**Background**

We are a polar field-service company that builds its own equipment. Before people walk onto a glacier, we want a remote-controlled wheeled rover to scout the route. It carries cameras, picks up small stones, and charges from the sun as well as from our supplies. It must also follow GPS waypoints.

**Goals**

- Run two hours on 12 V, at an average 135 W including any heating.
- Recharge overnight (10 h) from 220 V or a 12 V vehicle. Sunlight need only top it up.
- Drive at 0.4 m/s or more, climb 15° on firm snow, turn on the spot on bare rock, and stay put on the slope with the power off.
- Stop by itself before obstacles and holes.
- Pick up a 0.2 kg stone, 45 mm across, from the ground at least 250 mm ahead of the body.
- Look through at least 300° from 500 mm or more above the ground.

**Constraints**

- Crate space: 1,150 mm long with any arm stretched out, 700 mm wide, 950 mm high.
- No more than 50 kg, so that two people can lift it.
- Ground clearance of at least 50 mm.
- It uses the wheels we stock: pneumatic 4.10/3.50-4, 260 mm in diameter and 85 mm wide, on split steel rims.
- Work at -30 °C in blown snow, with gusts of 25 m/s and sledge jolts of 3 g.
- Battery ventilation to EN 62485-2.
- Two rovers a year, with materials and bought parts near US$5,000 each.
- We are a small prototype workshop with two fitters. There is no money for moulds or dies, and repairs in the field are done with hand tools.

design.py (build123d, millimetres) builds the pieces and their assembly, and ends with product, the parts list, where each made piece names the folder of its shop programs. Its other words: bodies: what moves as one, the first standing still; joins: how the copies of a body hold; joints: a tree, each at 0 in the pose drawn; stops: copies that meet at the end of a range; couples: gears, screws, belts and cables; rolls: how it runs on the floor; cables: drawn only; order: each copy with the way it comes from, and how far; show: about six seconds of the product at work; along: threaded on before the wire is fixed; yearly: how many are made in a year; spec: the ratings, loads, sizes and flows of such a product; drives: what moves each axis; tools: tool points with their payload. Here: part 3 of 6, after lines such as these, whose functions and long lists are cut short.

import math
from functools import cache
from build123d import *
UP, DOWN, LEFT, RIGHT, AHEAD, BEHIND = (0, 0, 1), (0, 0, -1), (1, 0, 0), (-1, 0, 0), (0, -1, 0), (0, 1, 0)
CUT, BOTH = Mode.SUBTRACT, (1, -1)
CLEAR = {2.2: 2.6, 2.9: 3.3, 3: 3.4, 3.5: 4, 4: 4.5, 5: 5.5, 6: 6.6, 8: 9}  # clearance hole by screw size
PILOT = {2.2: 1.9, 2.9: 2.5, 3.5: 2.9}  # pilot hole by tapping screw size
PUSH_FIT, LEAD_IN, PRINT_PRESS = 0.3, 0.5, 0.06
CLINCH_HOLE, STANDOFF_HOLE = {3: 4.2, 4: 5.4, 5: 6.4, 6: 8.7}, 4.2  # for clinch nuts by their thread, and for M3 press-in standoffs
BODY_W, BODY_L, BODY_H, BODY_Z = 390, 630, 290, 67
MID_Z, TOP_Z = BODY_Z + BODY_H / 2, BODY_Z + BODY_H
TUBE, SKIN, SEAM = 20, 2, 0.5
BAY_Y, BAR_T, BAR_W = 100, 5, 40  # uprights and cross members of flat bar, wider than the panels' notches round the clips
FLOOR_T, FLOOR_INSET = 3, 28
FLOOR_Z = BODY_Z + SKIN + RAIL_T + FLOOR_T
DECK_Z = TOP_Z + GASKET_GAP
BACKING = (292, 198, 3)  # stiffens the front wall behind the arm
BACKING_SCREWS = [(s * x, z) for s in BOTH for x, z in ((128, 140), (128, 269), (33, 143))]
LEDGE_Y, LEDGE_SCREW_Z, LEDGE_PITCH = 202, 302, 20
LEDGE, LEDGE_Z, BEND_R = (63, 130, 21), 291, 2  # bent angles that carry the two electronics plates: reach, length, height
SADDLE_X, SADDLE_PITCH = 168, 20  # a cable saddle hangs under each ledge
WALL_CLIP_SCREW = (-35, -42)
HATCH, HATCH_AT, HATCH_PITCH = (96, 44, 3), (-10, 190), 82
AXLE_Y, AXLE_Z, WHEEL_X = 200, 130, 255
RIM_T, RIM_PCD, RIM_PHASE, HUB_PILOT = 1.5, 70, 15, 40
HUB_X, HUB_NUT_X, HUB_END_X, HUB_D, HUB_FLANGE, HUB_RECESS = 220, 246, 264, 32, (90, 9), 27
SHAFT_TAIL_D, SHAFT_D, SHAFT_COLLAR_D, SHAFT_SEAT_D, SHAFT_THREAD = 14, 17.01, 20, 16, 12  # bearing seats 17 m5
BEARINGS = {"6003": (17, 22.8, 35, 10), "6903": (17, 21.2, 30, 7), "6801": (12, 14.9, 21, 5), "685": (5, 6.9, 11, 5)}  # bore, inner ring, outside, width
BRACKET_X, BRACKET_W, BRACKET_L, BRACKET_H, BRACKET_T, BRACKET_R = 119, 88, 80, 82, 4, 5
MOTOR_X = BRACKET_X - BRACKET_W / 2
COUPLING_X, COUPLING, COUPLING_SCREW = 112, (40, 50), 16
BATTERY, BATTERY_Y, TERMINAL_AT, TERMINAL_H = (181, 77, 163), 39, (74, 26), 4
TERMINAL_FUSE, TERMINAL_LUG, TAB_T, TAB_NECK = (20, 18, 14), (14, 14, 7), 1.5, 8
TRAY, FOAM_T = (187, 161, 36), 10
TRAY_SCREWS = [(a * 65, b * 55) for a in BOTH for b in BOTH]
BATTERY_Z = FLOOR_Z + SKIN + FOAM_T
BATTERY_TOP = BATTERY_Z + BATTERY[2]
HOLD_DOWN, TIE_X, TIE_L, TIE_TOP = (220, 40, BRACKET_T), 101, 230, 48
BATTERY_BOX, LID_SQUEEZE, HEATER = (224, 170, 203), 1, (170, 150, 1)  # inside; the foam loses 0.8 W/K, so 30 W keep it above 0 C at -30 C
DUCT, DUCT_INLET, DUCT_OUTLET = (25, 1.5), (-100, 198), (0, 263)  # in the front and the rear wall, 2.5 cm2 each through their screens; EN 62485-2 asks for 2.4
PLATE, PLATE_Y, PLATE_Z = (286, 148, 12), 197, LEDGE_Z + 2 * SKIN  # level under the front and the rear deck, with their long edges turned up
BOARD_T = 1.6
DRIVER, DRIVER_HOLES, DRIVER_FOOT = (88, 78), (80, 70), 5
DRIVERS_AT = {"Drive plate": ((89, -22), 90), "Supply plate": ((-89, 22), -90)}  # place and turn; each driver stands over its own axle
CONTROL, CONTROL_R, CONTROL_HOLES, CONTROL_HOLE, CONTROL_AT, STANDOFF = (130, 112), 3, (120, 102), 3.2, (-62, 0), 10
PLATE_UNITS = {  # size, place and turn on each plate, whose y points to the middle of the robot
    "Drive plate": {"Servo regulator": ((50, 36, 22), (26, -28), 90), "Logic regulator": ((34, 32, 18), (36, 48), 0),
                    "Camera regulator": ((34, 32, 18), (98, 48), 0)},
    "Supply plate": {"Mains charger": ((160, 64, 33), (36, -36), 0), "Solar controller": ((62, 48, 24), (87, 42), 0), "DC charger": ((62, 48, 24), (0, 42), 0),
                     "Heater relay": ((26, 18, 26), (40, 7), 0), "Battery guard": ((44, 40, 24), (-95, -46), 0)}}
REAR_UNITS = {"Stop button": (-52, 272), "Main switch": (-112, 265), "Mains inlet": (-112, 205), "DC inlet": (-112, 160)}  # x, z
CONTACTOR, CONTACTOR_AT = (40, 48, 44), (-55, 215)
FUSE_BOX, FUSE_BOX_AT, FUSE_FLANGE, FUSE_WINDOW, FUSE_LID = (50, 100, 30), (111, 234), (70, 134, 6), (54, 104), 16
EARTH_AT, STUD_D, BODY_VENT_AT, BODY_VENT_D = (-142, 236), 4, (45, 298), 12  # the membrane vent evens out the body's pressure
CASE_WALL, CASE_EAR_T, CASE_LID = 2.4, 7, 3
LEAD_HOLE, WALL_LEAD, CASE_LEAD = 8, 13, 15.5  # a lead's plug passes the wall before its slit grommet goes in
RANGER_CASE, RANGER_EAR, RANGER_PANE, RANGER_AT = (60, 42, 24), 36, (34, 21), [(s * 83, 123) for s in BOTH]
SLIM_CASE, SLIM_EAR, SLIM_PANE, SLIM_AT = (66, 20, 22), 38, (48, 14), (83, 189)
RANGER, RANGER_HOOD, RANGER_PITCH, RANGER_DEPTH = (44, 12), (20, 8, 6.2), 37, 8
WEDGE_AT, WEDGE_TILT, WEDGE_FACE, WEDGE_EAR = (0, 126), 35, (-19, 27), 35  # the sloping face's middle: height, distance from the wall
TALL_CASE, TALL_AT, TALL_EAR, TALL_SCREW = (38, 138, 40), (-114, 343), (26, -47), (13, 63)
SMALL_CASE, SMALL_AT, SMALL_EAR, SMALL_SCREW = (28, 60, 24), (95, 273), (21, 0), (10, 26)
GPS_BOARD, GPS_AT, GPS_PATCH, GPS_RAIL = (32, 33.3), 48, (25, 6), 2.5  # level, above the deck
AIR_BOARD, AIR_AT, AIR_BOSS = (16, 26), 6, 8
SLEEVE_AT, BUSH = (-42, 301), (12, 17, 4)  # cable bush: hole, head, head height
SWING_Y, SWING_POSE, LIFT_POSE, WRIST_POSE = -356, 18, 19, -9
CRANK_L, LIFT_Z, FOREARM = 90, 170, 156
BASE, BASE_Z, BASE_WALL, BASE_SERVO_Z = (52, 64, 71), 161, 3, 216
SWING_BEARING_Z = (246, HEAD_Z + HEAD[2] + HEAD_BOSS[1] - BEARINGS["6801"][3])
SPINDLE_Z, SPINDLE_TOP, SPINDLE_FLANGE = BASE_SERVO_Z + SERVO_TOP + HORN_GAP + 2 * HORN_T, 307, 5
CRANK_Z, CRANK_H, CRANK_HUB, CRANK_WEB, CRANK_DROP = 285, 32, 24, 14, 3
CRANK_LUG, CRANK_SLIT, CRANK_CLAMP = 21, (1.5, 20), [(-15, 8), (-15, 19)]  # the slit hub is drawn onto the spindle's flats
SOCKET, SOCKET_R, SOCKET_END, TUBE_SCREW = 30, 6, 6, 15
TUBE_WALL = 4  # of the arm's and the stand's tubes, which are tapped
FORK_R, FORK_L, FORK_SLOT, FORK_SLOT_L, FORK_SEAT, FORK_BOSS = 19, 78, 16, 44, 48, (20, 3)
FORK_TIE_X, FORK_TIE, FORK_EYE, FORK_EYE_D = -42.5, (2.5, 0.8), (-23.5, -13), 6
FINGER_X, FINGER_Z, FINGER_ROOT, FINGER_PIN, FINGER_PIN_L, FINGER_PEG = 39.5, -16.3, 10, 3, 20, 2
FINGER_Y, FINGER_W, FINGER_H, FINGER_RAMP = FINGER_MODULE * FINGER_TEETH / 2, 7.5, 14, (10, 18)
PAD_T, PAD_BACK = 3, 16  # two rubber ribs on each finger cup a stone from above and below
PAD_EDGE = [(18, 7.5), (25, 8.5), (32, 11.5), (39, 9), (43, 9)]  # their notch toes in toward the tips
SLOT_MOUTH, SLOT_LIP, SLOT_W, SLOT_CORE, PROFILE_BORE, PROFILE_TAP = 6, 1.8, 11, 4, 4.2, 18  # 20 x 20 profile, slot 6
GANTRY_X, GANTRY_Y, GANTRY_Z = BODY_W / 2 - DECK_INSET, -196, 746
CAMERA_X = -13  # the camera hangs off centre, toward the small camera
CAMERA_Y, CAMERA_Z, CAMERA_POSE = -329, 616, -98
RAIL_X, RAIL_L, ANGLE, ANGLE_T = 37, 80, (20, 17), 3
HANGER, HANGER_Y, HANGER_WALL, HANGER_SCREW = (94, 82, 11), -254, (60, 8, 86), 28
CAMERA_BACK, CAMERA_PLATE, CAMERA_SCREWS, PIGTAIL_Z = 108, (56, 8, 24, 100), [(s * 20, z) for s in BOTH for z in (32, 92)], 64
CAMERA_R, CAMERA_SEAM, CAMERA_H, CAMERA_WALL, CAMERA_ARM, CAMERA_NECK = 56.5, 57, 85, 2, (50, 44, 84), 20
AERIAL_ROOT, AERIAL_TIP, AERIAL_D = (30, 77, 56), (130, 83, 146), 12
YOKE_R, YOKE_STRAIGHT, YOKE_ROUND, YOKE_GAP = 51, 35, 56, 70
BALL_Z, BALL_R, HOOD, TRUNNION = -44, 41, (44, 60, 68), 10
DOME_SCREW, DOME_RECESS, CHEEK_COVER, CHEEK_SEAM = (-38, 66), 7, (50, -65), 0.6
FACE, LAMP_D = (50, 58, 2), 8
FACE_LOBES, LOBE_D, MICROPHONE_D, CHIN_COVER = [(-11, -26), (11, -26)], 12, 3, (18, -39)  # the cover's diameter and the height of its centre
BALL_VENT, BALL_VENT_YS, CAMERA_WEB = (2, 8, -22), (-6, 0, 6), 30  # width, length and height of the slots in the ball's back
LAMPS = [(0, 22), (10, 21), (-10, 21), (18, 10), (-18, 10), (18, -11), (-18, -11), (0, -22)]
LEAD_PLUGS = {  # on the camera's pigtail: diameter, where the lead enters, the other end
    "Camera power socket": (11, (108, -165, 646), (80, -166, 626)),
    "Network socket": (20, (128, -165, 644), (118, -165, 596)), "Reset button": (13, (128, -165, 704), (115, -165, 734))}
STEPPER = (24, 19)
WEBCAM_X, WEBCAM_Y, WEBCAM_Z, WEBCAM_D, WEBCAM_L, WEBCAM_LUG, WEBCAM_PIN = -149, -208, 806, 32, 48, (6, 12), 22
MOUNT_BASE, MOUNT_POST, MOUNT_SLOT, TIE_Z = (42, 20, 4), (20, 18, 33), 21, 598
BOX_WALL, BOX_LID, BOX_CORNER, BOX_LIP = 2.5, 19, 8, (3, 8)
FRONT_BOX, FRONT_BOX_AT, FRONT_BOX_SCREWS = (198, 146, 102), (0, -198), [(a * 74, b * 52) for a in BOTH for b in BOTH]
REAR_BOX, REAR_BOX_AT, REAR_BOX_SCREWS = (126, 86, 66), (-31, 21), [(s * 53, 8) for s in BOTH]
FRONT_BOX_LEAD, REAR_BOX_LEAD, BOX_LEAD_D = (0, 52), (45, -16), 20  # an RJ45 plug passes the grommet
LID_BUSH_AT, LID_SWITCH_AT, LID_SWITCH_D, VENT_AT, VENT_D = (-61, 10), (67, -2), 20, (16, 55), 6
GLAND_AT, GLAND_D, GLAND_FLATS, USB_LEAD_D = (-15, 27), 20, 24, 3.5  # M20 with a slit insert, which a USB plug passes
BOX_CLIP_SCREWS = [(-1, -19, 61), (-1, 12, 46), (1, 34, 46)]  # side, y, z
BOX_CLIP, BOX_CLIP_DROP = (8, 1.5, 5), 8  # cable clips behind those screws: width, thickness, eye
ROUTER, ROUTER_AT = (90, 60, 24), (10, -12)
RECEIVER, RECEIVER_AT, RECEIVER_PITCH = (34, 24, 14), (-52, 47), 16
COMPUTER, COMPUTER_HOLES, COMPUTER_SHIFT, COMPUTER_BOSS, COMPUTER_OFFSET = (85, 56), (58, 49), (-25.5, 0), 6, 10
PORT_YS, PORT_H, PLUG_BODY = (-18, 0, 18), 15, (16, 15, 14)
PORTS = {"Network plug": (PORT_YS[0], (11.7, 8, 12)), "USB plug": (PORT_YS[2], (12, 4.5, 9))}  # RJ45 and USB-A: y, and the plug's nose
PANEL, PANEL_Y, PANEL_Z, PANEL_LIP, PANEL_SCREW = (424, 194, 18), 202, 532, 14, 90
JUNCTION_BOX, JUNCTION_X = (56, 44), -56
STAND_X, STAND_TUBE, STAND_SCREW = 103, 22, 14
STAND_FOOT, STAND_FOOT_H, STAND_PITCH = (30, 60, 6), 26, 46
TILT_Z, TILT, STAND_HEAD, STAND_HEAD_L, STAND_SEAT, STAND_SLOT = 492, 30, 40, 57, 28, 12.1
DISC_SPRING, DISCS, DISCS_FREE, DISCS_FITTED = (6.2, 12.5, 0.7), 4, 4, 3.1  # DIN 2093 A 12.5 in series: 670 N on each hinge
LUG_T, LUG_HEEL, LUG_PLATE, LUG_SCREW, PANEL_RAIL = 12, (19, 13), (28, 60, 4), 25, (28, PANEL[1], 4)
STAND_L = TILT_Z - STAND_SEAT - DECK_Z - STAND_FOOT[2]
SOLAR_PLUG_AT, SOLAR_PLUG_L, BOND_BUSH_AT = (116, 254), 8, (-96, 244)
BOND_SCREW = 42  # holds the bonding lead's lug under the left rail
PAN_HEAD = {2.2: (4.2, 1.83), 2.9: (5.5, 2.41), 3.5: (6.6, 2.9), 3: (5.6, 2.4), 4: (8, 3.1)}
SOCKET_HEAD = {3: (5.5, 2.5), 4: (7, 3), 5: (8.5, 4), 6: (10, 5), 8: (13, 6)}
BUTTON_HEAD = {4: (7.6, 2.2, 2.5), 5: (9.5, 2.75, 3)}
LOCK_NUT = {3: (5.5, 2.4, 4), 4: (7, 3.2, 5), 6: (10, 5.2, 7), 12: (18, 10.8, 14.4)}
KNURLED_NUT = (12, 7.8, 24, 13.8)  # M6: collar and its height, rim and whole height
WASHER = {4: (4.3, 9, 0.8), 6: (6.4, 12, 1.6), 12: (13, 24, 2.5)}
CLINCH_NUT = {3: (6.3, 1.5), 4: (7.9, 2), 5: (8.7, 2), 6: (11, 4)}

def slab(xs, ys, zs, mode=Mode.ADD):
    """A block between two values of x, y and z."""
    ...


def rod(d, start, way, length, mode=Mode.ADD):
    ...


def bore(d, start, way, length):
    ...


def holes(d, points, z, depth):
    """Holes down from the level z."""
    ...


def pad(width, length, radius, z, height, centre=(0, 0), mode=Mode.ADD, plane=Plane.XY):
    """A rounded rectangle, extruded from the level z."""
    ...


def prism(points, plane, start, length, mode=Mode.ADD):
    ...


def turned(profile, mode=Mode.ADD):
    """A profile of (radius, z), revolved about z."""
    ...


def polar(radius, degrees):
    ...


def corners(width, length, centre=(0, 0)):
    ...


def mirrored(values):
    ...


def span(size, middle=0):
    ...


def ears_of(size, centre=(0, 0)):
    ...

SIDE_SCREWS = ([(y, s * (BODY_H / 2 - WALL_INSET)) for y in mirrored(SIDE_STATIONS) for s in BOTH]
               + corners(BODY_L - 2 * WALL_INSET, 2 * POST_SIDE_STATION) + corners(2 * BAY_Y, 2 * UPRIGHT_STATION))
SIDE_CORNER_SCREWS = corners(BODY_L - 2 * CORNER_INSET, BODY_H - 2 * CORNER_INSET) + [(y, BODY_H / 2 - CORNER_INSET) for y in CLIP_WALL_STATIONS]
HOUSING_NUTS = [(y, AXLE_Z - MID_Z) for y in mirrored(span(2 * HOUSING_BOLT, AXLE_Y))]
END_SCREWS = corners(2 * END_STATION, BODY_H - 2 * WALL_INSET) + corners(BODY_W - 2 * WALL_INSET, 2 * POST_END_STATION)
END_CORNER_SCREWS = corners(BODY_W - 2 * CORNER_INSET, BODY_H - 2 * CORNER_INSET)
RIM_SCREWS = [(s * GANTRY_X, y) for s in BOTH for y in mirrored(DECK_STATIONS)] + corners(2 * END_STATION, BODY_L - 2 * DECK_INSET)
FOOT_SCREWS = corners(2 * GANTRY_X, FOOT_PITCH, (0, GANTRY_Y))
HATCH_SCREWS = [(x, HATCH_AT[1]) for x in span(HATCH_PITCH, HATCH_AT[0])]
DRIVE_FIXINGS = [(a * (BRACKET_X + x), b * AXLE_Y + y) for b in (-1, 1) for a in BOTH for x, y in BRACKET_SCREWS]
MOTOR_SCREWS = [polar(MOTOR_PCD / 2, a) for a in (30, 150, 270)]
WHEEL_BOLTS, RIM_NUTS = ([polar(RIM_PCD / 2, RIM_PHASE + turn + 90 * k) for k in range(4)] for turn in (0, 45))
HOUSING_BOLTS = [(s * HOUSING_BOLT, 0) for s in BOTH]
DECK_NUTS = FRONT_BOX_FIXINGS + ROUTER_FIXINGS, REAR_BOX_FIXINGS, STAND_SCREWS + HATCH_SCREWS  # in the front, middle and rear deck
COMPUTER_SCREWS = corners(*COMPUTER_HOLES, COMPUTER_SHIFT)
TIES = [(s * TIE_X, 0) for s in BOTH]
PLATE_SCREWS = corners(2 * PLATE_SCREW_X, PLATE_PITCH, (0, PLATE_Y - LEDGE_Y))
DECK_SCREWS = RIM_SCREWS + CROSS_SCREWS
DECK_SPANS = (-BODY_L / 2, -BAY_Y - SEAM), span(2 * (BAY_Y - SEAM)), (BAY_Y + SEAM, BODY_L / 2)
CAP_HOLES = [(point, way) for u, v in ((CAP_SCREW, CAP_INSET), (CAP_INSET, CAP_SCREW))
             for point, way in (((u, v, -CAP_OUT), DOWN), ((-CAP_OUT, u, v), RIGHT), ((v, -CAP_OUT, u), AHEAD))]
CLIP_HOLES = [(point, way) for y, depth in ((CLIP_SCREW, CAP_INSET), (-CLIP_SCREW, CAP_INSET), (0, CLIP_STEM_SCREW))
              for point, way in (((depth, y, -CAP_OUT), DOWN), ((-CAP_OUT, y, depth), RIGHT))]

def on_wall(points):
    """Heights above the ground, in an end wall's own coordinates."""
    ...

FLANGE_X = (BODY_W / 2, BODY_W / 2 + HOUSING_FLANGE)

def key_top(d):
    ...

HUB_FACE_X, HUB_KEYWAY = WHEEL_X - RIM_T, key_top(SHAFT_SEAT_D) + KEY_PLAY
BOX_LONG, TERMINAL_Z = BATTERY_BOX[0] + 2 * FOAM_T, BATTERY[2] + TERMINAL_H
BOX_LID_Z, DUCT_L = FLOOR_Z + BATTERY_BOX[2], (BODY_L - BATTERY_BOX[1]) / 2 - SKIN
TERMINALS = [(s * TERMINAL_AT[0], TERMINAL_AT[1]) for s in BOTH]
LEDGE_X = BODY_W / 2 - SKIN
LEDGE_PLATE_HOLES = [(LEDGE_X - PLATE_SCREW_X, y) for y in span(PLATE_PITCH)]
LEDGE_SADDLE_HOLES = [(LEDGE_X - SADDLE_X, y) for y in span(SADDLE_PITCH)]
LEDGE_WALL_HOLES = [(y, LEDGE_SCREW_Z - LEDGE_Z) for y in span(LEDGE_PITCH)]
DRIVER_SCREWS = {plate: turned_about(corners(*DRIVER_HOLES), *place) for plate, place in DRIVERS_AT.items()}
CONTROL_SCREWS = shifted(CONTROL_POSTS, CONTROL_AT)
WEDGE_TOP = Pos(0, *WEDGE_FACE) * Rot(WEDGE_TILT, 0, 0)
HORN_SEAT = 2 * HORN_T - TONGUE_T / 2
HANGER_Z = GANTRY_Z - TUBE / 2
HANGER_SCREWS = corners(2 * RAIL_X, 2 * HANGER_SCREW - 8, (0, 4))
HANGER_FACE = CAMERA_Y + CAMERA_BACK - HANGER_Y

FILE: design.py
@cache
def make_camera_hanger():
    """Its top lies under the camera rails; the camera's wall plate is screwed to the leg, and its pigtail slips up the slot."""
    (width, length, t), (leg_w, leg_t, leg_h) = HANGER, HANGER_WALL
    with BuildPart() as hanger:
        pad(width, length, 3, -t, t)
        slab(span(leg_w), (HANGER_FACE, HANGER_FACE + leg_t), (-t - leg_h, -t))
        prism([(HANGER_FACE, -t), (HANGER_FACE, -t - 6), (HANGER_FACE - 6, -t)], Plane.YZ, -leg_w / 2, leg_w)
        holes(CLEAR[5], HANGER_SCREWS, 0, t)
        for d, (x, z) in [(CLEAR[4], p) for p in CAMERA_SCREWS] + [(BUSH[0], (0, PIGTAIL_Z))]:
            bore(d, (x, HANGER_FACE, CAMERA_Z + z - HANGER_Z), BEHIND, leg_t)
        slab(span(BUSH[0]), (HANGER_FACE, HANGER_FACE + leg_t), (-t - leg_h, CAMERA_Z + PIGTAIL_Z - HANGER_Z), CUT)
    return hanger.part


@cache
def make_camera_body():
    """The origin is on the pan axis, at the lower rim."""
    r, seam, wall = CAMERA_R, CAMERA_SEAM, CAMERA_WALL
    (arm_w, arm_low, arm_high), (plate_w, plate_t, plate_low, plate_high) = CAMERA_ARM, CAMERA_PLATE
    with BuildPart() as camera:
        with BuildSketch(Plane.XZ):
            with BuildLine():
                Polyline((0, CAMERA_H), (0, 0), (r, 0), (r, 2), (r - 0.8, 3), (r - 2.5, seam - 5), (r - 5, seam - 0.5), (r - 7.5, seam), (r - 7.5, seam + 1))
                ThreePointArc((r - 7.5, seam + 1), (28, CAMERA_H - 7), (0, CAMERA_H))
            make_face()
        revolve(axis=Axis.Z)
        pad(arm_w, arm_high - arm_low - 2, 12, 2 - CAMERA_BACK, CAMERA_BACK - 14, (0, (arm_low + arm_high - 2) / 2), plane=Plane.XZ)
        pad(plate_w, plate_high - plate_low, 5, -CAMERA_BACK, plate_t, (0, (plate_low + plate_high) / 2), plane=Plane.XZ)
        prism([(CAMERA_BACK - plate_t, plate_low + 2), (CAMERA_BACK - plate_t, arm_low + 2), (r - 6, arm_low + 2)], Plane.YZ, -CAMERA_WEB / 2, CAMERA_WEB)
        for s in BOTH:
            root, tip = (Vector(s * x, y, z) for x, y, z in (AERIAL_ROOT, AERIAL_TIP))
            rod(AERIAL_D + 2, (0, root.Y, root.Z), (s, 0, 0), AERIAL_ROOT[0] + 6)
            rod(AERIAL_D, root, tip - root, (tip - root).length + 8)
        slab(span(400), span(400), (AERIAL_TIP[2], 200), CUT)
        turned([(0, 0), (CAMERA_NECK / 2 + 0.1, 0), (CAMERA_NECK / 2 + 0.1, 4), (r - 1 - wall, 4), (r - 3 - wall, seam - 6), (r - 12, seam),
                (26, CAMERA_H - 10), (0, CAMERA_H - 4)], CUT)
        bore(LEAD_HOLE, (0, CAMERA_BACK, PIGTAIL_Z), AHEAD, CAMERA_BACK)
        for x, z in CAMERA_SCREWS:
            bore(4, (x, CAMERA_BACK, z), AHEAD, plate_t)
        for s in BOTH:
            rod(6, (s * 19, 0, 4), UP, 6)
            rod(6, (0, s * 36, 4), UP, 32)
        rod(DOME_RECESS + 2, (0, *DOME_SCREW), DOWN, 6)
        bore(DOME_RECESS, (0, *DOME_SCREW), UP, 20)
        rod(DOME_RECESS - 2, (0, *DOME_SCREW), UP, 1.5)  # head of the screw that holds the cap
    return camera.part


def yoke_shell(inset=0, mode=Mode.ADD):
    r = YOKE_R - inset
    with BuildSketch(Plane.XZ) as half:
        with Locations((0, -YOKE_STRAIGHT)):
            Ellipse(r, YOKE_ROUND - inset)
        Rectangle(2 * r, 2 * YOKE_STRAIGHT, mode=CUT)
        Polygon((0, -0.3), (r + 1, -0.3), (r, -YOKE_STRAIGHT), (0, -YOKE_STRAIGHT), align=None)
        Rectangle(2 * r, 4 * YOKE_ROUND, align=(Align.MAX, Align.CENTER), mode=CUT)
    revolve(half.sketch, Axis.Z, mode=mode)


@cache
def make_camera_yoke():
    """Looks along x; the ball tilts about y between its cheeks, each of which has a cover."""
    width, low = CHEEK_COVER
    with BuildPart() as seams:
        with BuildSketch(Plane.XZ):
            SlotOverall(-2 * low, width, rotation=90)
            offset(amount=-CHEEK_SEAM, mode=CUT)
        extrude(amount=YOKE_R + 2, both=True)
        yoke_shell(CHEEK_SEAM, CUT)
        slab(span(2 * YOKE_R), span(3 * YOKE_R), (-2, -low), CUT)
    with BuildPart() as yoke:
        yoke_shell()
        add(seams.part, mode=CUT)
        bore(2 * BALL_R + 2, (0, -YOKE_GAP / 2, BALL_Z), BEHIND, YOKE_GAP)
        pad(YOKE_GAP, 120, 18, 0, 2 * YOKE_R, (0, -65), CUT, Plane.YZ)
        pad(YOKE_GAP, 120, 28, -2 * YOKE_R, 2 * YOKE_R, (0, -70), CUT, Plane.YZ)
        for s in BOTH:
            rod(TRUNNION, (0, s * (YOKE_GAP / 2 - 4), BALL_Z), (0, s, 0), 5)
        turned([(0, -1), (CAMERA_NECK / 2, -1), (CAMERA_NECK / 2, 4.1), (CAMERA_NECK / 2 + 3, 4.1), (CAMERA_NECK / 2 + 3, 7), (2.6, 7), (2.6, 3), (0, 3)])
    return yoke.part


BALL_SIDE, BALL_ROOM = YOKE_GAP / 2 - 0.2, YOKE_GAP / 2 - 4.2


@cache
def make_camera_ball():
    reach, width, height = HOOD
    with BuildPart() as ball:
        with BuildSketch(Plane.XY):
            with BuildLine():
                ThreePointArc((BALL_R - 11, -BALL_SIDE), (BALL_R, 0), (BALL_R - 11, BALL_SIDE))
                Polyline((BALL_R - 11, BALL_SIDE), (0, BALL_SIDE), (0, -BALL_SIDE), (BALL_R - 11, -BALL_SIDE))
            make_face()
        revolve(axis=Axis.Y)
        with BuildSketch(Plane.YZ.offset(12)):
            RectangleRounded(width + 4, height + 2, 24)
        with BuildSketch(Plane.YZ.offset(reach)):
            RectangleRounded(width, height, 22)
        loft()
        pad(26, 16, 4, -BALL_R + 2.5, 12, (0, -8), plane=Plane.YZ)  # card cover
        pad(2 * BALL_ROOM, 30, 4, -13, 26, mode=CUT, plane=Plane.YZ)
        pad(FACE[0] - 6, FACE[1] - 12, 12, 0, reach, mode=CUT, plane=Plane.YZ)
        pad(*FACE[:2], 17, reach - FACE[2], FACE[2], mode=CUT, plane=Plane.YZ)
        for y, z in FACE_LOBES:
            rod(LOBE_D, (reach, y, z), RIGHT, FACE[2])
        bore(MICROPHONE_D, (reach, *FACE_LOBES[0]), RIGHT, 2 * FACE[2])
        with BuildSketch(Plane.YZ.offset(reach)) as seam:
            with Locations((0, CHIN_COVER[1])):
                Circle(CHIN_COVER[0] / 2)
                Circle(CHIN_COVER[0] / 2 - CHEEK_SEAM, mode=CUT)
        extrude(seam.sketch, -CHEEK_SEAM, mode=CUT)
        for y in BALL_VENT_YS:
            slab((-BALL_R, 11 - BALL_R), span(BALL_VENT[0], y), span(*BALL_VENT[1:]), CUT)
        bore(TRUNNION + 0.2, (0, -YOKE_GAP / 2, 0), BEHIND, YOKE_GAP)
    return ball.part


@cache
def make_camera_face():
    """The dark front of the ball with the lens barrel, and the sensor board behind it."""
    with BuildPart() as face:
        pad(*FACE[:2], 17, -FACE[2], FACE[2])
        turned([(0, -22), (7, -22), (7, -2), (12, -2), (12, 1.5), (9.5, 1.5), (6, -1), (0, -0.5)])
        pad(36, 36, 6, -22 - BOARD_T, BOARD_T)
        holes(LAMP_D, LAMPS, 0, 1)
        holes(LOBE_D, FACE_LOBES, 0, FACE[2])
    return face.part


@cache
def make_camera_lamp():
    with BuildPart() as lamp:
        turned([(0, -1), (LAMP_D / 2, -1), (LAMP_D / 2, 0.3), (LAMP_D / 4, 1.2), (0, 1.4)])
    return lamp.part


@cache
def make_camera_stepper(shaft, flange):
    """A geared can stepper; its face is z = 0 and its shaft points down."""
    with BuildPart() as stepper:
        rod(STEPPER[0], (0, 0, 0), UP, STEPPER[1])
        if flange:
            pad(44, 7, 3, 0, 1)
        if shaft:
            rod(5, (0, 0, 0), DOWN, shaft)
    return stepper.part


@cache
def make_camera_board():
    with BuildPart() as board:
        pad(50, 80, 14, 0, BOARD_T)
        with Locations((0, 0, BOARD_T + 1)), GridLocations(0, 24, 1, 2):
            Box(16, 16, 2)
    return board.part


MOUNT_Z = GANTRY_Z + TUBE / 2
MOUNT_POST_AT = (WEBCAM_X + GANTRY_X, WEBCAM_Y - GANTRY_Y - 4)


@cache
def make_webcam_mount():
    """Held by the right post's screw and keyed in the crossbar's slot; a screw draws its two cheeks onto the camera's lug."""
    (length, width, t), (post_w, post_l, post_h) = MOUNT_BASE, MOUNT_POST
    x, y = MOUNT_POST_AT
    with BuildPart() as mount:
        pad(length, width, 2, 0, t)
        pad(post_w, post_l, 2, 0, post_h, (x, y))
        slab((6, length / 2 - 2), span(SLOT_MOUTH - PUSH_FIT), (-1.6, 0))
        slab(span(WEBCAM_LUG[0] + PUSH_FIT, x), span(post_l, y), (post_h - MOUNT_SLOT, post_h), CUT)
        holes(CLEAR[5], [(0, 0)], t, t)
        pin = WEBCAM_Z - WEBCAM_PIN - MOUNT_Z
        bore(CLEAR[2.9], (x, y, pin), RIGHT, post_w)
        bore(PILOT[2.9], (x, y, pin), LEFT, post_w)
    return mount.part


@cache
def make_webcam():
    """Looks along z; its lug points to -y."""
    r, half = WEBCAM_D / 2, WEBCAM_L / 2
    with BuildPart() as webcam:
        turned([(0, -half), (r - 5, -half), (r - 1, 2 - half), (r, 6 - half), (r, half - 12), (r - 2, half - 12), (r - 2, half - 7), (r - 0.5, half - 7),
                (r - 1.5, half), (r - 6, half), (5, half - 4), (0, half - 3)])
        slab(span(WEBCAM_LUG[0]), (-WEBCAM_PIN - 5, 2 - r), span(WEBCAM_LUG[1], 4))
        bore(CLEAR[2.9], (-r, -WEBCAM_PIN, 4), LEFT, 2 * r)
    return webcam.part


@cache
def make_webcam_ring():
    r, half = WEBCAM_D / 2, WEBCAM_L / 2
    with BuildPart() as ring:
        turned([(r - 2, half - 12), (r + 0.3, half - 12), (r + 0.3, half - 7), (r - 2, half - 7)])
    return ring.part


@cache
def make_cable_tie():
    with BuildPart() as tie:
        pad(TUBE + 2.4, TUBE + 2.4, 1.5, -2.4, 4.8)
        slab(span(6), (TUBE / 2 + 1, TUBE / 2 + 7), span(4.8))
        slab(span(TUBE), span(TUBE), span(6), CUT)
        holes(4.2, [(0, TUBE / 2 + 3.6)], 3, 6)
    return tie.part


@cache
def make_lead_plug(name):
    """A moulded plug on a lead, which enters at the origin."""
    d, start, end = LEAD_PLUGS[name]
    length = math.dist(start, end)
    with BuildPart() as plug:
        turned([(0, 0), (2.5, 0), (3.5, 0.2 * length), (d / 2, 0.3 * length), (d / 2, 0.75 * length), (d / 2 - 1.2, 0.75 * length), (d / 2 - 1.2, length),
                (0, length)])
    return plug.part


# Deck boxes

def lid_screws(size):
    return corners(size[0] - 2 * BOX_CORNER, size[1] - 2 * BOX_CORNER)


def box_base(size, screws, lead):
    width, length, height = size[0], size[1], size[2] - BOX_LID
    pad(width, length, 6, 0, height)
    pad(width - 2 * BOX_WALL, length - 2 * BOX_WALL, 4, BOX_WALL, height, mode=CUT)
    for point in lid_screws(size):
        pad(12, 12, 4, 1, height - 1, point)
    holes(PILOT[3.5], lid_screws(size), height, 12)
    holes(CLEAR[4], screws, BOX_WALL, BOX_WALL)
    holes(BOX_LEAD_D, [lead], BOX_WALL, BOX_WALL)


def box_lid(size, lid):
    (width, length, _), (out, lip_h) = size, BOX_LIP
    pad(width, length, 6, 0, BOX_LID)
    fillet(lid.edges().group_by(Axis.Z)[-1], 3)
    pad(width + 2 * out, length + 2 * out, 6 + out, -3, lip_h)
    pad(width + 2 * PUSH_FIT, length + 2 * PUSH_FIT, 6 + PUSH_FIT, -3, 3, mode=CUT)
    pad(width - 2 * BOX_WALL, length - 2 * BOX_WALL, 4, 0, BOX_LID - BOX_WALL, mode=CUT)
    for point in lid_screws(size):
        pad(12, 12, 4, 0, BOX_LID - 2, point)
    holes(CLEAR[3.5], lid_screws(size), BOX_LID, BOX_LID)
    holes(7.5, lid_screws(size), BOX_LID, BOX_LID - 4)


RECEIVER_SCREWS = [(x, RECEIVER_AT[1]) for x in span(RECEIVER_PITCH, RECEIVER_AT[0])]


@cache
def make_front_box():
    with BuildPart() as box:
        box_base(FRONT_BOX, FRONT_BOX_SCREWS + ears_of(ROUTER, ROUTER_AT), FRONT_BOX_LEAD)
        for d, (x, z) in [(CLEAR[3], p) for p in RECEIVER_SCREWS] + [(VENT_D + PUSH_FIT, VENT_AT)]:
            bore(d, (x, -FRONT_BOX[1] / 2, z), BEHIND, BOX_WALL)
        for side, y, z in BOX_CLIP_SCREWS:
            bore(CLEAR[3], (side * FRONT_BOX[0] / 2, y, z), (-side, 0, 0), BOX_WALL)
    return box.part


@cache
def make_cable_clip():
    width, t, eye = BOX_CLIP
    centre = (-width / 2, -BOX_CLIP_DROP, t + eye / 2)
    with BuildPart() as clip:
        slab(span(width), (-BOX_CLIP_DROP, width / 2), (0, t))
        rod(eye + 2 * t - 0.2, centre, LEFT, width)
        bore(eye, centre, LEFT, width)
        holes(CLEAR[3], [(0, 0)], t, t)
    return clip.part

@cache
def make_front_lid():
    with BuildPart() as lid:
        box_lid(FRONT_BOX, lid)
        holes(BUSH[0], [LID_BUSH_AT], BOX_LID, BOX_WALL)
        holes(LID_SWITCH_D + PUSH_FIT, [LID_SWITCH_AT], BOX_LID, BOX_WALL)
    return lid.part


@cache
def make_rear_box():
    with BuildPart() as box:
        box_base(REAR_BOX, REAR_BOX_SCREWS, REAR_BOX_LEAD)
        for x, y in COMPUTER_SCREWS:
            rod(6, (x, y, BOX_WALL), UP, COMPUTER_BOSS)
        holes(PILOT[2.2], COMPUTER_SCREWS, BOX_WALL + COMPUTER_BOSS, COMPUTER_BOSS + 1)
        bore(GLAND_D + PUSH_FIT, (-REAR_BOX[0] / 2, *GLAND_AT), LEFT, BOX_WALL)
    return box.part


@cache
def make_rear_lid():
    with BuildPart() as lid:
        box_lid(REAR_BOX, lid)
    return lid.part


PORT_X, PORT_Z = COMPUTER_OFFSET + COMPUTER[0] / 2, BOARD_T + PORT_H / 2


@cache
def make_computer():
    """The origin is the middle of its four holes; its sockets open toward +x, with 33 of room to the box's wall."""
    with BuildPart() as board:
        pad(*COMPUTER, 3, 0, BOARD_T, (COMPUTER_OFFSET, 0))
        for y in PORT_YS:
            width, height, depth = PORTS["Network plug" if y == PORT_YS[0] else "USB plug"][1]
            slab((PORT_X - 20, PORT_X), span(14, y), span(PORT_H, PORT_Z))
            slab((PORT_X - depth, PORT_X), span(width + 0.1, y), span(height + 0.1, PORT_Z), CUT)
        slab(span(50), (22, 27), (BOARD_T, BOARD_T + 8.5))  # pin header
        slab(span(15, -3), span(15, 3), (BOARD_T, BOARD_T + 7))  # processor and heat sink
        holes(2.7, corners(*COMPUTER_HOLES), BOARD_T, BOARD_T)
    return board.part


@cache
def make_port_plug(name):
    """A right-angle plug; z = 0 is the socket's face."""
    (width, height, depth), (length, across, high) = PORTS[name][1], PLUG_BODY
    with BuildPart() as plug:
        slab(span(width), span(height), (-depth, 0))
        pad(across, high, 2, 0, length)
    return plug.part


@cache
def make_receiver():
    with BuildPart() as receiver:
        pad(*RECEIVER[:2], 2, -RECEIVER[2], RECEIVER[2])
        holes(3, [(x, 0) for x in span(RECEIVER_PITCH)], 0, 8)
    return receiver.part


@cache
def make_lid_switch():
    with BuildPart() as switch:
        turned([(0, -18), (8, -18), (8, -8), (LID_SWITCH_D / 2, -8), (LID_SWITCH_D / 2, 0), (12, 0), (11.5, 3), (8.5, 3.5), (8, 6), (0, 6.5)])
    return switch.part


@cache
def make_vent_plug():
    with BuildPart() as vent:
        turned([(0.8, -8), (VENT_D / 2, -8), (VENT_D / 2, 0), (4, 0), (3.6, 2), (0.8, 2.4)])
    return vent.part


@cache
def make_gland():
    r = GLAND_D / 2
    with BuildPart() as gland:
        turned([(0, -8), (r, -8), (r, 5.5), (r + 1.5, 5.5), (r + 1.5, 16), (r + 0.5, 19), (r - 3, 22), (0, 22)])
        prism([polar(GLAND_FLATS / math.sqrt(3), 60 * k) for k in range(6)], Plane.XY, 0, 3.5)
        holes(USB_LEAD_D, [(0, 0)], 22, 30)
        holes(GLAND_D - 4, [(0, 0)], 4, 12)
    return gland.part


# Solar panel and its stand

@cache
def make_stand_foot():
    width, length, t = STAND_FOOT
    with BuildPart() as foot:
        pad(width, length, 4, 0, t)
        pad(width, SOCKET, 2, 0, STAND_FOOT_H)
        r = (STAND_TUBE + PUSH_FIT) / 2
        turned([(0, t), (r, t), (r, STAND_FOOT_H - LEAD_IN), (r + LEAD_IN, STAND_FOOT_H), (0, STAND_FOOT_H)], CUT)
        holes(CLEAR[4], [(0, y) for y in span(STAND_PITCH)], t, t)
        bore(CLEAR[4], (0, 0, t + STAND_SCREW), BEHIND, SOCKET)
    return foot.part


@cache
def make_stand_post():
    with BuildPart() as post:
        Cylinder(STAND_TUBE / 2, STAND_L)
        Cylinder(STAND_TUBE / 2 - TUBE_WALL, STAND_L, mode=CUT)
        for s in BOTH:
            bore(4, (0, 0, s * (STAND_L / 2 - STAND_SCREW)), (0, -s, 0), STAND_TUBE)
    return post.part


@cache
def make_stand_head():
    """A fork that the bolt squeezes on the lug; the lug's heels stop on the floor of its slot."""
    floor = LUG_HEEL[0] * math.sin(math.radians(TILT)) + LUG_HEEL[1] * math.cos(math.radians(TILT))
    r = (STAND_TUBE + PUSH_FIT) / 2
    with BuildPart() as head:
        with BuildSketch(Plane.YZ):
            Circle(STAND_HEAD / 2)
            Rectangle(STAND_HEAD, STAND_HEAD_L, align=(Align.CENTER, Align.MAX))
        extrude(amount=STAND_HEAD / 2, both=True)
        chamfer([e for face in head.faces().filter_by(Axis.X) for e in face.edges()], 1.5)
        slab(span(STAND_SLOT), span(STAND_HEAD), (-floor, STAND_HEAD), CUT)
        bore(CLEAR[6], (-STAND_HEAD / 2, 0, 0), LEFT, STAND_HEAD)
        turned([(0, -STAND_SEAT), (r, -STAND_SEAT), (r, LEAD_IN - STAND_HEAD_L), (r + LEAD_IN, -STAND_HEAD_L), (0, -STAND_HEAD_L)], CUT)
        bore(CLEAR[4], (0, 0, -STAND_SEAT - STAND_SCREW), AHEAD, STAND_HEAD)
    return head.part


LUG_TOP = PANEL_Z - PANEL_RAIL[2] - TILT_Z


@cache
def make_panel_lug():
    heel, drop = LUG_HEEL
    with BuildPart() as lug:
        prism([(-heel, -drop), (heel, -drop), (heel - 4, LUG_TOP), (4 - heel, LUG_TOP)], Plane.YZ, -LUG_T / 2, LUG_T)
        pad(*LUG_PLATE[:2], 3, LUG_TOP - LUG_PLATE[2], LUG_PLATE[2])
        bore(CLEAR[6], (-LUG_T / 2, 0, 0), LEFT, LUG_T)
        holes(CLEAR[4], [(0, s * LUG_SCREW) for s in BOTH], LUG_TOP, LUG_PLATE[2])
    return lug.part


@cache
def make_panel_rail():
    t = PANEL_RAIL[2]
    with BuildPart() as rail:
        pad(*PANEL_RAIL[:2], 3, 0, t)
        holes(4, [(0, y) for y in (*mirrored([LUG_SCREW]), BOND_SCREW)], t, t)
        holes(CLEAR[4], [(0, s * PANEL_SCREW) for s in BOTH], t, t)
    return rail.part


PANEL_FIXINGS, PANEL_LIP_T = corners(2 * STAND_X, 2 * PANEL_SCREW), 2.5


@cache
def make_panel_frame():
    width, length, height = PANEL
    with BuildPart() as frame:
        slab(span(width), span(length), (0, height))
        slab(span(width - 3), span(length - 3), (PANEL_LIP_T, height - 1.5), CUT)
        slab(span(width - 2 * PANEL_LIP), span(length - 2 * PANEL_LIP), (0, 3), CUT)
        slab(span(width - 18), span(length - 18), (height - 2, height), CUT)
        holes(CLEAR[4], PANEL_FIXINGS, PANEL_LIP_T, PANEL_LIP_T)
    return frame.part


@cache
def make_panel_laminate():
    """Thirty-six cells under glass, with the junction box below."""
    width, length, height = PANEL
    with BuildPart() as laminate:
        slab(span(width - 3), span(length - 3), (height - 5, height - 1.5))
        with Locations((0, 0, height - 1.5)), GridLocations(44.5, 43, 9, 4):
            Box(42.5, 41, 0.4)
        pad(*JUNCTION_BOX, 3, 0, height - 5, (JUNCTION_X, 0))
    return laminate.part


@cache
def make_solar_plug():
    with BuildPart() as plug:
        rod(BUSH[0], (0, 0, 0), DOWN, SOLAR_PLUG_L)
        pad(42, 16, 3, 0, 13, (13, 0))
    return plug.part


# Standard parts

def shank(d, length):
    return [(0, -length), (0.38 * d, -length), (d / 2, 0.12 * d - length), (d / 2, 0)]


def hex_socket(flats, top, depth):
    prism([polar(flats / math.sqrt(3), 60 * k) for k in range(6)], Plane.XY, top - depth, depth, CUT)


@cache
def make_pan_screw(d, length, tapping=False):
    across, height = PAN_HEAD[d]
    tip = [(0, -length), (0.1 * d, -length), (d / 2, 0.8 * d - length), (d / 2, 0)] if tapping else shank(d, length)
    with BuildPart() as screw:
        turned([*tip, (across / 2, 0), (across / 2, 0.45 * height), (0.42 * across, 0.8 * height), (0.3 * across, height), (0, height)])
        for a, b in ((0.5, 0.12), (0.12, 0.5)):
            slab(span(a * across), span(b * across), (0.5 * height, height), CUT)
    return screw.part


@cache
def make_socket_screw(d, length):
    across, flats = SOCKET_HEAD[d]
    with BuildPart() as screw:
        turned([*shank(d, length), (across / 2, 0), (across / 2, 0.9 * d), (0.45 * across, d), (0, d)])
        hex_socket(flats, d, 0.55 * d)
    return screw.part


@cache
def make_button_screw(d, length):
    across, height, flats = BUTTON_HEAD[d]
    with BuildPart() as screw:
        turned([*shank(d, length), (across / 2, 0), (across / 2, 0.15 * height), (0.45 * across, 0.4 * height), (0.35 * across, 0.75 * height),
                (0.2 * across, height), (0, height)])
        hex_socket(flats, height, 0.6 * height)
    return screw.part


@cache
def make_set_screw(d, length):
    with BuildPart() as screw:
        turned([*shank(d, length), (0, 0)])
        hex_socket(d / 2, 0, 2.3)
    return screw.part


@cache
def make_lock_nut(d):
    flats, body, height = LOCK_NUT[d]
    with BuildPart() as nut:
        prism([polar(flats / math.sqrt(3), 60 * k) for k in range(6)], Plane.XY, 0, body)
        turned([(0, body), (0.47 * flats, body), (0.4 * flats, height), (0, height)])
        holes(d, [(0, 0)], height, height)
    return nut.part


@cache
def make_knurled_nut():
    collar, neck, rim, height = KNURLED_NUT
    with BuildPart() as nut:
        turned([(3, 0), (collar / 2, 0), (collar / 2, neck), (rim / 2, neck), (rim / 2, height), (3, height)])
    return nut.part


@cache
def make_disc_springs():
    """The stack as it is squeezed; the discs meet at their rims and their bores in turn."""
    inside, outside, t = DISC_SPRING
    pitch = DISCS_FITTED / DISCS
    with BuildPart() as stack:
        turned([(inside / 2, 0), (outside / 2, 0), (outside / 2, DISCS_FITTED), (inside / 2, DISCS_FITTED)])
        for k in range(1, DISCS):
            open_end, shut_end = (inside / 2, outside / 2 - 0.5) if k % 2 else (outside / 2, inside / 2 + 0.5)
            turned([(shut_end, k * pitch), *((open_end, z) for z in span(2 * (pitch - t), k * pitch))], CUT)
    return stack.part


@cache
def make_sleeve(inside, outside, z0, z1):
    """Washers, spacers, standoffs, pins and the inner rings of bearings."""
    with BuildPart() as sleeve:
        turned([(inside / 2, z0), (outside / 2, z0), (outside / 2, z1), (inside / 2, z1)])
    return sleeve.part


def make_washer(d):
    inside, outside, t = WASHER[d]
    return make_sleeve(inside, outside, 0, t)


def make_inner_ring(name):
    d, ring, _, width = BEARINGS[name]
    return make_sleeve(d, ring, 0, width)


def make_outer_ring(name):
    _, ring, outside, width = BEARINGS[name]
    with BuildPart() as outer:
        turned([(ring / 2 + 0.05, 0.3), (outside / 2 - 2, 0.3), (outside / 2 - 2, 0), (outside / 2, 0), (outside / 2, width), (outside / 2 - 2, width),
                (outside / 2 - 2, width - 0.3), (ring / 2 + 0.05, width - 0.3)]
               if outside - ring > 5 else [(ring / 2 + 0.05, 0.3), (outside / 2 - 1, 0), (outside / 2, 0), (outside / 2, width), (outside / 2 - 1, width),
                                           (ring / 2 + 0.05, width - 0.3)])
    return outer.part


@cache
def make_clinch_nut(d):
    neck, (across, height) = CLINCH_HOLE[d] / 2, CLINCH_NUT[d]
    with BuildPart() as nut:
        turned([(d / 2, -0.9), (neck, -0.9), (neck, 0), (across / 2, 0), (across / 2, height), (d / 2, height)])
    return nut.part


# Places

def at(point, z=UP, x=None):
    return Plane(point, x_dir=x, z_dir=z).location


def on(place, points, z=0, flipped=False):
    """Places on the level z of a piece."""
    return [place * Pos(x, y, z) * Rot(0, 180 * flipped, 0) for x, y in points]


def behind(place, wall):
    """Where the nut of a panel part sits."""
    return place * Pos(0, 0, -wall) * Rot(0, 180, 0)


def way_of(place, local=UP):
    return tuple(round(v, 4) + 0 for v in (place * Pos(*local)).position - place.position)


def front(point, turn=0):
    return at((point[0], -BODY_L / 2, point[1]), AHEAD, LEFT) * Rot(0, 0, turn)


def rear(point):
    return at((point[0], BODY_L / 2, point[1]), BEHIND, RIGHT)


MIDDLE, ABOUT = Pos(0, 0, MID_Z), [Rot(0, 0, 0), Rot(0, 0, 180)]
FOUR = [MIDDLE * turn for turn in (*ABOUT, Rot(0, 180, 0), Rot(180, 0, 0))]  # two above, then two below
SIDE_RAILS = [place * at((BODY_W / 2, 0, BODY_H / 2), AHEAD, RIGHT) for place in FOUR]
END_RAILS = [place * at((0, -BODY_L / 2, BODY_H / 2), LEFT, DOWN) for place in FOUR]
CORNER_POSTS = [place * at((BODY_W / 2, -BODY_L / 2, 0), UP, BEHIND) for place in FOUR]
OCTANTS = [(a, b, c) for c in BOTH for a in BOTH for b in BOTH]
CAPS = [at((a * BODY_W / 2, b * BODY_L / 2, MID_Z + c * BODY_H / 2), (0, 0, -c), (-a, 0, 0) if a * c == -b else (0, -b, 0)) for a, b, c in OCTANTS]
CLIPS = [at((a * BODY_W / 2, b * BAY_Y, MID_Z + c * BODY_H / 2), (0, 0, -c), (-a, 0, 0)) for a, b, c in OCTANTS]
UPRIGHTS = [turn * Pos(BODY_W / 2 - SKIN - BAR_T / 2, s * BAY_Y, MID_Z) for turn in ABOUT for s in BOTH]
CROSS_MEMBERS = [at((0, s * BAY_Y, TOP_Z - SKIN - BAR_T / 2), LEFT, UP) for s in BOTH]
SIDE_WALLS = [turn * at((BODY_W / 2 - SKIN, 0, MID_Z), LEFT, BEHIND) for turn in ABOUT]
END_WALLS = [turn * at((0, SKIN - BODY_L / 2, MID_Z), AHEAD, LEFT) for turn in ABOUT]
LEDGES = [turn * at((LEDGE_X, s * LEDGE_Y, LEDGE_Z), UP, RIGHT) for turn in ABOUT for s in BOTH]
SADDLES = [ledge * at((LEDGE_X - SADDLE_X, 0, 0), DOWN, BEHIND) for ledge in LEDGES]
WALL_CLIPS = [p for wall in SIDE_WALLS for p in on(wall, [WALL_CLIP_SCREW], flipped=True)]
FLOOR, DECK = Pos(0, 0, FLOOR_Z - FLOOR_T), Pos(0, 0, DECK_Z - SKIN)

WHEELS = {"front left": (1, -AXLE_Y), "front right": (-1, -AXLE_Y), "rear left": (1, AXLE_Y), "rear right": (-1, AXLE_Y)}
AXLES = [at((0, y, AXLE_Z), (side, 0, 0), (0, side, 0)) for side, y in WHEELS.values()]
BRACKETS = [at((side * BRACKET_X, y, FLOOR_Z), UP, (side, 0, 0)) for side, y in WHEELS.values()]
MOTORS = [axle * Pos(0, 0, MOTOR_X) for axle in AXLES]
RIMS = [axle * Pos(0, 0, WHEEL_X) * Rot(0, 0, RIM_PHASE) for axle in AXLES]

BATTERIES = [turn * Pos(0, BATTERY_Y, BATTERY_Z) for turn in ABOUT]
PLUS_TABS = [battery * Pos(*TERMINALS[0], TERMINAL_Z) for battery in BATTERIES]
MINUS_TABS = [battery * Pos(*TERMINALS[1], TERMINAL_Z) * Rot(0, 0, 180) for battery in BATTERIES]
BATTERY_HEATER = Pos(BATTERY[0] / 2, 0, BATTERY_Z + BATTERY[2] / 2)
LONG_FOAMS = [turn * at((0, -BATTERY_BOX[1] / 2, FLOOR_Z), AHEAD, LEFT) for turn in ABOUT]
END_FOAMS = [turn * at((BATTERY_BOX[0] / 2, 0, FLOOR_Z), LEFT, BEHIND) for turn in ABOUT]
PLATES = {name: turn * Pos(0, -PLATE_Y, PLATE_Z) for name, turn in zip(PLATE_UNITS, ABOUT)}
DRIVERS = [PLATES[plate] * Pos(*centre) * Rot(0, 0, turn) for plate, (centre, turn) in DRIVERS_AT.items()]
UNITS = {name: PLATES[plate] * Pos(*centre) * Rot(0, 0, turn) for plate, units in PLATE_UNITS.items() for name, (_, centre, turn) in units.items()}
UNIT_SIZES = {name: size for units in PLATE_UNITS.values() for name, (size, *_) in units.items()}
CONTROL_BOARD = PLATES["Drive plate"] * Pos(*CONTROL_AT, STANDOFF - SKIN)
REAR = {name: rear(centre) for name, centre in REAR_UNITS.items()}
BODY_VENT, BATTERY_VENTS, FUSES = rear(BODY_VENT_AT), [front(DUCT_INLET), rear(DUCT_OUTLET)], rear(FUSE_BOX_AT) * Pos(0, 0, -SKIN)
EARTH, CONTACTOR_BASE = behind(rear(EARTH_AT), SKIN), behind(rear(CONTACTOR_AT), SKIN)

WEDGE, SLIM, TALL, SMALL = front(WEDGE_AT), front(SLIM_AT, 90), front(TALL_AT), front(SMALL_AT)
RANGER_CASES = [*(front(point) for point in RANGER_AT), WEDGE * WEDGE_TOP, *(rear(point) for point in RANGER_AT)]
RANGERS = [case * Pos(0, 0, size[2] - RANGER_DEPTH) for case, size in [*((case, RANGER_CASE) for case in RANGER_CASES[:3]), (SLIM, SLIM_CASE),
                                                                       *((case, RANGER_CASE) for case in RANGER_CASES[3:])]]
GPS, AIR = TALL * at((0, GPS_AT, CASE_WALL + GPS_BOARD[1] / 2), BEHIND, LEFT), SMALL * Pos(0, AIR_AT, AIR_BOSS)

ARM_BASE = Pos(0, SWING_Y, 0)
SWING = ARM_BASE * Rot(0, 0, -90 - SWING_POSE)
SHOULDER = SWING * Pos(CRANK_L, 0, LIFT_Z) * Rot(0, 90, 0)
LINK = SWING * Pos(CRANK_L, 0, LIFT_Z) * Rot(0, LIFT_POSE, 0)
WRIST = LINK * Pos(FOREARM, 0, 0)
HAND = WRIST * Rot(0, WRIST_POSE, 0)
CHEEK, HORN = at((0, -FORK_R, 0), BEHIND, LEFT), at((0, HORN_SEAT, 0), BEHIND, LEFT)
SERVOS = [ARM_BASE * at((0, 0, BASE_SERVO_Z), UP, AHEAD), SHOULDER * CHEEK, WRIST * CHEEK]
SERVO_OUTPUTS = [SWING * Pos(0, 0, BASE_SERVO_Z), LINK * CHEEK, HAND * CHEEK]
HORNS = [SWING * Pos(0, 0, SPINDLE_Z), LINK * HORN, HAND * HORN]
PIVOT_BEARINGS = [fork * at((0, FORK_SLOT / 2, 0), BEHIND) for fork in (SHOULDER, WRIST)]
SWING_BEARINGS = [ARM_BASE * Pos(0, 0, z) for z in SWING_BEARING_Z]
FINGERS = [HAND * Pos(FINGER_X, s * FINGER_Y, 0) for s in (-1, 1)]
CUP = (FINGER_X + PAD_EDGE[2][0], 0, FINGER_Z + FINGER_ROOT / 2)
PADS = [place * Pos(0, 0, CUP[2] + z) * Rot(90 - 90 * s, 0, 0) for place, s in zip(FINGERS, (-1, 1)) for z in span(FINGER_H - PAD_T)]
FORK_TIES = [SHOULDER * Pos(FORK_TIE_X, 0, 0), WRIST * Pos(FORK_TIE_X, 0, 0) * Rot(0, 180, 0)]
CRANK_FACES = [[SWING * at((x, s * CRANK_WEB / 2, CRANK_Z + z), (0, s, 0)) for x, z in CRANK_CLAMP] for s in BOTH]
CRANK_TOP = SWING * Pos(0, 0, CRANK_Z + CRANK_H - SOCKET_END)

FEET = [at((s * GANTRY_X, GANTRY_Y, DECK_Z), UP, (s, 0, 0)) for s in BOTH]
RAIL_Y = GANTRY_Y - TUBE / 2 - RAIL_L / 2
FRONT_BAR_Y = RAIL_Y - RAIL_L / 2 - TUBE / 2
RAIL_XS = span(2 * RAIL_X, CAMERA_X)
ANGLES = [at((CAMERA_X + s * (RAIL_X + TUBE / 2), GANTRY_Y - TUBE / 2, GANTRY_Z), (0, 0, -s), (s, 0, 0)) for s in BOTH]
HANGER_TOP, CAMERA = Pos(CAMERA_X, HANGER_Y, HANGER_Z), Pos(CAMERA_X, CAMERA_Y, CAMERA_Z)
PAN = CAMERA * Rot(0, 0, CAMERA_POSE - 90)
BALL = PAN * Pos(0, 0, BALL_Z)
CAMERA_FACE = BALL * at((HOOD[0], 0, 0), LEFT, BEHIND)
MOUNT, WEBCAM = Pos(-GANTRY_X, GANTRY_Y, MOUNT_Z), at((WEBCAM_X, WEBCAM_Y, WEBCAM_Z), AHEAD, LEFT)

PLUGS = {name: at(start, Vector(end) - Vector(start)) for name, (_, start, end) in LEAD_PLUGS.items()}

BOXES = [Pos(*FRONT_BOX_AT, DECK_Z), Pos(*REAR_BOX_AT, DECK_Z)]
LIDS = [box * Pos(0, 0, size[2] - BOX_LID) for box, size in zip(BOXES, (FRONT_BOX, REAR_BOX))]
DECK_GROMMETS = [box * at((*hole, BOX_WALL), DOWN) for box, hole in zip(BOXES, (FRONT_BOX_LEAD, REAR_BOX_LEAD))]
BOX_FRONT = BOXES[0] * at((0, -FRONT_BOX[1] / 2, 0), AHEAD, LEFT)
GLAND = BOXES[1] * at((-REAR_BOX[0] / 2, *GLAND_AT), RIGHT, BEHIND)
BOX_CLIPS = [BOXES[0] * at((side * (FRONT_BOX[0] / 2 - BOX_WALL), y, z), (-side, 0, 0), (0, -side, 0)) for side, y, z in BOX_CLIP_SCREWS]
COMPUTER_BOARD = BOXES[1] * Pos(*COMPUTER_SHIFT, BOX_WALL + COMPUTER_BOSS)
PORT_PLUGS = {name: COMPUTER_BOARD * at((PORT_X, y, PORT_Z), LEFT, BEHIND) for name, (y, _) in PORTS.items()}
STANDS, TILTS = ([Pos(s * STAND_X, PANEL_Y, z) for s in BOTH] for z in (DECK_Z, TILT_Z))
SOLAR = Pos(0, PANEL_Y, PANEL_Z)
BOND = TILTS[0] * at((0, BOND_SCREW, LUG_TOP), DOWN, RIGHT)
TILT_FACES = [[tilt * at((side * s * STAND_HEAD / 2, 0, 0), (side * s, 0, 0)) for tilt, s in zip(TILTS, BOTH)] for side in BOTH]  # outer, inner


def lifted(places, by):
    return [place * Pos(0, 0, by) for place in places]


def shell_screws(places, pattern, outward):
    return [place * at(point, way) for place in places for point, way in pattern if (way == DOWN) != outward]


# Fasteners by use: the piece, and where its copies sit. Metal threads without a lock nut take a thread lock that is safe for plastics.
FASTENERS = {
    "upper cap sides": ("Pan screw M4x10", shell_screws(CAPS[:4], CAP_HOLES, True)),
    "lower cap sides": ("Pan screw M4x10", shell_screws(CAPS[4:], CAP_HOLES, True)),
    "upper cap tops": ("Pan screw M4x10", shell_screws(CAPS[:4], CAP_HOLES, False)),
    "lower cap soles": ("Pan screw M4x10", shell_screws(CAPS[4:], CAP_HOLES, False)),
    "upper clip sides": ("Pan screw M4x10", shell_screws(CLIPS[:4], CLIP_HOLES[:4], True)),
    "lower clip sides": ("Pan screw M4x10", shell_screws(CLIPS[4:], CLIP_HOLES[:4], True)),
    "upper clip tops": ("Pan screw M4x10", shell_screws(CLIPS[:4], CLIP_HOLES[:4], False)),
    "upright tops": ("Pan screw M4x10", shell_screws(CLIPS[:4], CLIP_HOLES[4:], True)),
    "upright feet": ("Pan screw M4x10", shell_screws(CLIPS[4:], CLIP_HOLES[4:], True)),
    "cross members": ("Pan screw M4x10", shell_screws(CLIPS[:4], CLIP_HOLES[4:], False)),
    "lower clip soles": ("Pan screw M4x10", shell_screws(CLIPS[4:], CLIP_HOLES[:4], False)),
    "floor": ("Button screw M4x8", on(FLOOR, RIM_SCREWS, FLOOR_T)),
    "side walls": ("Pan screw M4x8", [p for wall in SIDE_WALLS for p in on(wall, SIDE_SCREWS, SKIN)]),
    "end walls": ("Pan screw M4x8", [p for wall in END_WALLS for p in on(wall, END_SCREWS, SKIN)]),
    "wall corners": ("Socket screw M3x6", [p for walls, points in ((SIDE_WALLS, SIDE_CORNER_SCREWS), (END_WALLS, END_CORNER_SCREWS)) for wall in walls
                                           for p in on(wall, points, SKIN)]),
    "ledge nuts": ("Clinch nut M3", [ledge * at((SKIN, y, z), LEFT) for ledge in LEDGES for y, z in LEDGE_WALL_HOLES]),
    "ledges": ("Socket screw M3x6", [ledge * at((-SKIN, y, z), RIGHT) for ledge in LEDGES for y, z in LEDGE_WALL_HOLES]),
    "saddles": ("Black tapping screw 2.9x9.5", [p for ledge in LEDGES for p in on(ledge, LEDGE_SADDLE_HOLES, SKIN)]),
    "wall clips": ("Pan screw M3x10", [behind(clip, SKIN) for clip in WALL_CLIPS]),
    "wall clip nuts": ("Lock nut M3", lifted(WALL_CLIPS, BOX_CLIP[1])),
    "backing plate": ("Pan screw M4x8", [front(p) for p in BACKING_SCREWS]),
    "backing nuts": ("Clinch nut M4", on(END_WALLS[0], on_wall(BACKING_SCREWS), -BACKING[2], True)),
    **{f"spacers {k + 1}": ("Deck spacer", on(DECK, [p for p in DECK_SCREWS if a < p[1] < b], SKIN)) for k, (a, b) in enumerate(DECK_SPANS)},
    **{f"deck nuts {k + 1}": ("Clinch nut M4", on(DECK, points, flipped=True)) for k, points in enumerate(DECK_NUTS)},
    "deck": ("Button screw M4x8", on(DECK, [p for p in DECK_SCREWS if p not in FOOT_SCREWS], SKIN)),
    "hatch": ("Button screw M4x8", on(DECK, HATCH_SCREWS, SKIN + HATCH[2])),

    "bracket nuts": ("Clinch nut M5", on(FLOOR, DRIVE_FIXINGS, flipped=True)),
    "brackets": ("Button screw M5x10", on(FLOOR, DRIVE_FIXINGS, FLOOR_T + BRACKET_T)),
    "motors": ("Socket screw M6x12", [p for motor in MOTORS for p in on(motor, MOTOR_SCREWS, BRACKET_T)]),
    "couplings": ("Set screw M5x10", [axle * at((0, key_top(SHAFT_TAIL_D) + 10, x), BEHIND) for axle in AXLES for x in span(2 * COUPLING_SCREW, COUPLING_X)]),
    "housing nuts": ("Clinch nut M6", [p for wall in SIDE_WALLS for p in on(wall, HOUSING_NUTS, flipped=True)]),
    "housing washers": ("Washer M6", [p for axle in AXLES for p in on(axle, HOUSING_BOLTS, FLANGE_X[1])]),
    "housings": ("Socket screw M6x16", [p for axle in AXLES for p in on(axle, HOUSING_BOLTS, FLANGE_X[1] + WASHER[6][2])]),
    "hub washers": ("Washer M12", [axle * Pos(0, 0, HUB_NUT_X) for axle in AXLES]),
    "hub nuts": ("Lock nut M12", [axle * Pos(0, 0, HUB_NUT_X + WASHER[12][2]) for axle in AXLES]),
    "rim studs": ("Stud M6x12", [p for axle in AXLES for p in on(axle, RIM_NUTS, WHEEL_X + RIM_T, True)]),
    "rim nuts": ("Lock nut M6", [p for axle in AXLES for p in on(axle, RIM_NUTS, HUB_FACE_X, True)]),
    "wheels": ("Socket screw M8x12", [p for axle in AXLES for p in on(axle, WHEEL_BOLTS, WHEEL_X + RIM_T)]),

    "tray nuts": ("Clinch nut M4", on(FLOOR, TRAY_SCREWS, flipped=True)),
    "tray": ("Button screw M4x8", on(FLOOR, TRAY_SCREWS, FLOOR_T + SKIN)),
    "tie nuts": ("Clinch nut M6", on(FLOOR, TIES, flipped=True)),
    "hold-down": ("Lock nut M6", on(Pos(0, 0, BATTERY_TOP), TIES, HOLD_DOWN[2])),
    "terminals": ("Button screw M5x8", lifted(PLUS_TABS + MINUS_TABS, TAB_T)),

    "battery lid": ("Knurled nut M6", on(Pos(0, 0, BOX_LID_Z + FOAM_T), TIES, KNURLED_NUT[3], True)),
    "plate nuts": ("Clinch nut M4", [p for ledge in LEDGES for p in on(ledge, LEDGE_PLATE_HOLES, flipped=True)]),
    "plates": ("Button screw M4x8", [p for plate in PLATES.values() for p in on(plate, PLATE_SCREWS)]),
    "driver nuts": ("Clinch nut M3", [p for name, plate in PLATES.items() for p in on(plate, DRIVER_SCREWS[name], -SKIN, True)]),
    "drivers": ("Socket screw M3x12", [p for name, plate in PLATES.items() for p in on(plate, DRIVER_SCREWS[name], DRIVER_FOOT + BOARD_T)]),
    "standoffs": ("Standoff M3x10", on(PLATES["Drive plate"], CONTROL_SCREWS, -SKIN)),
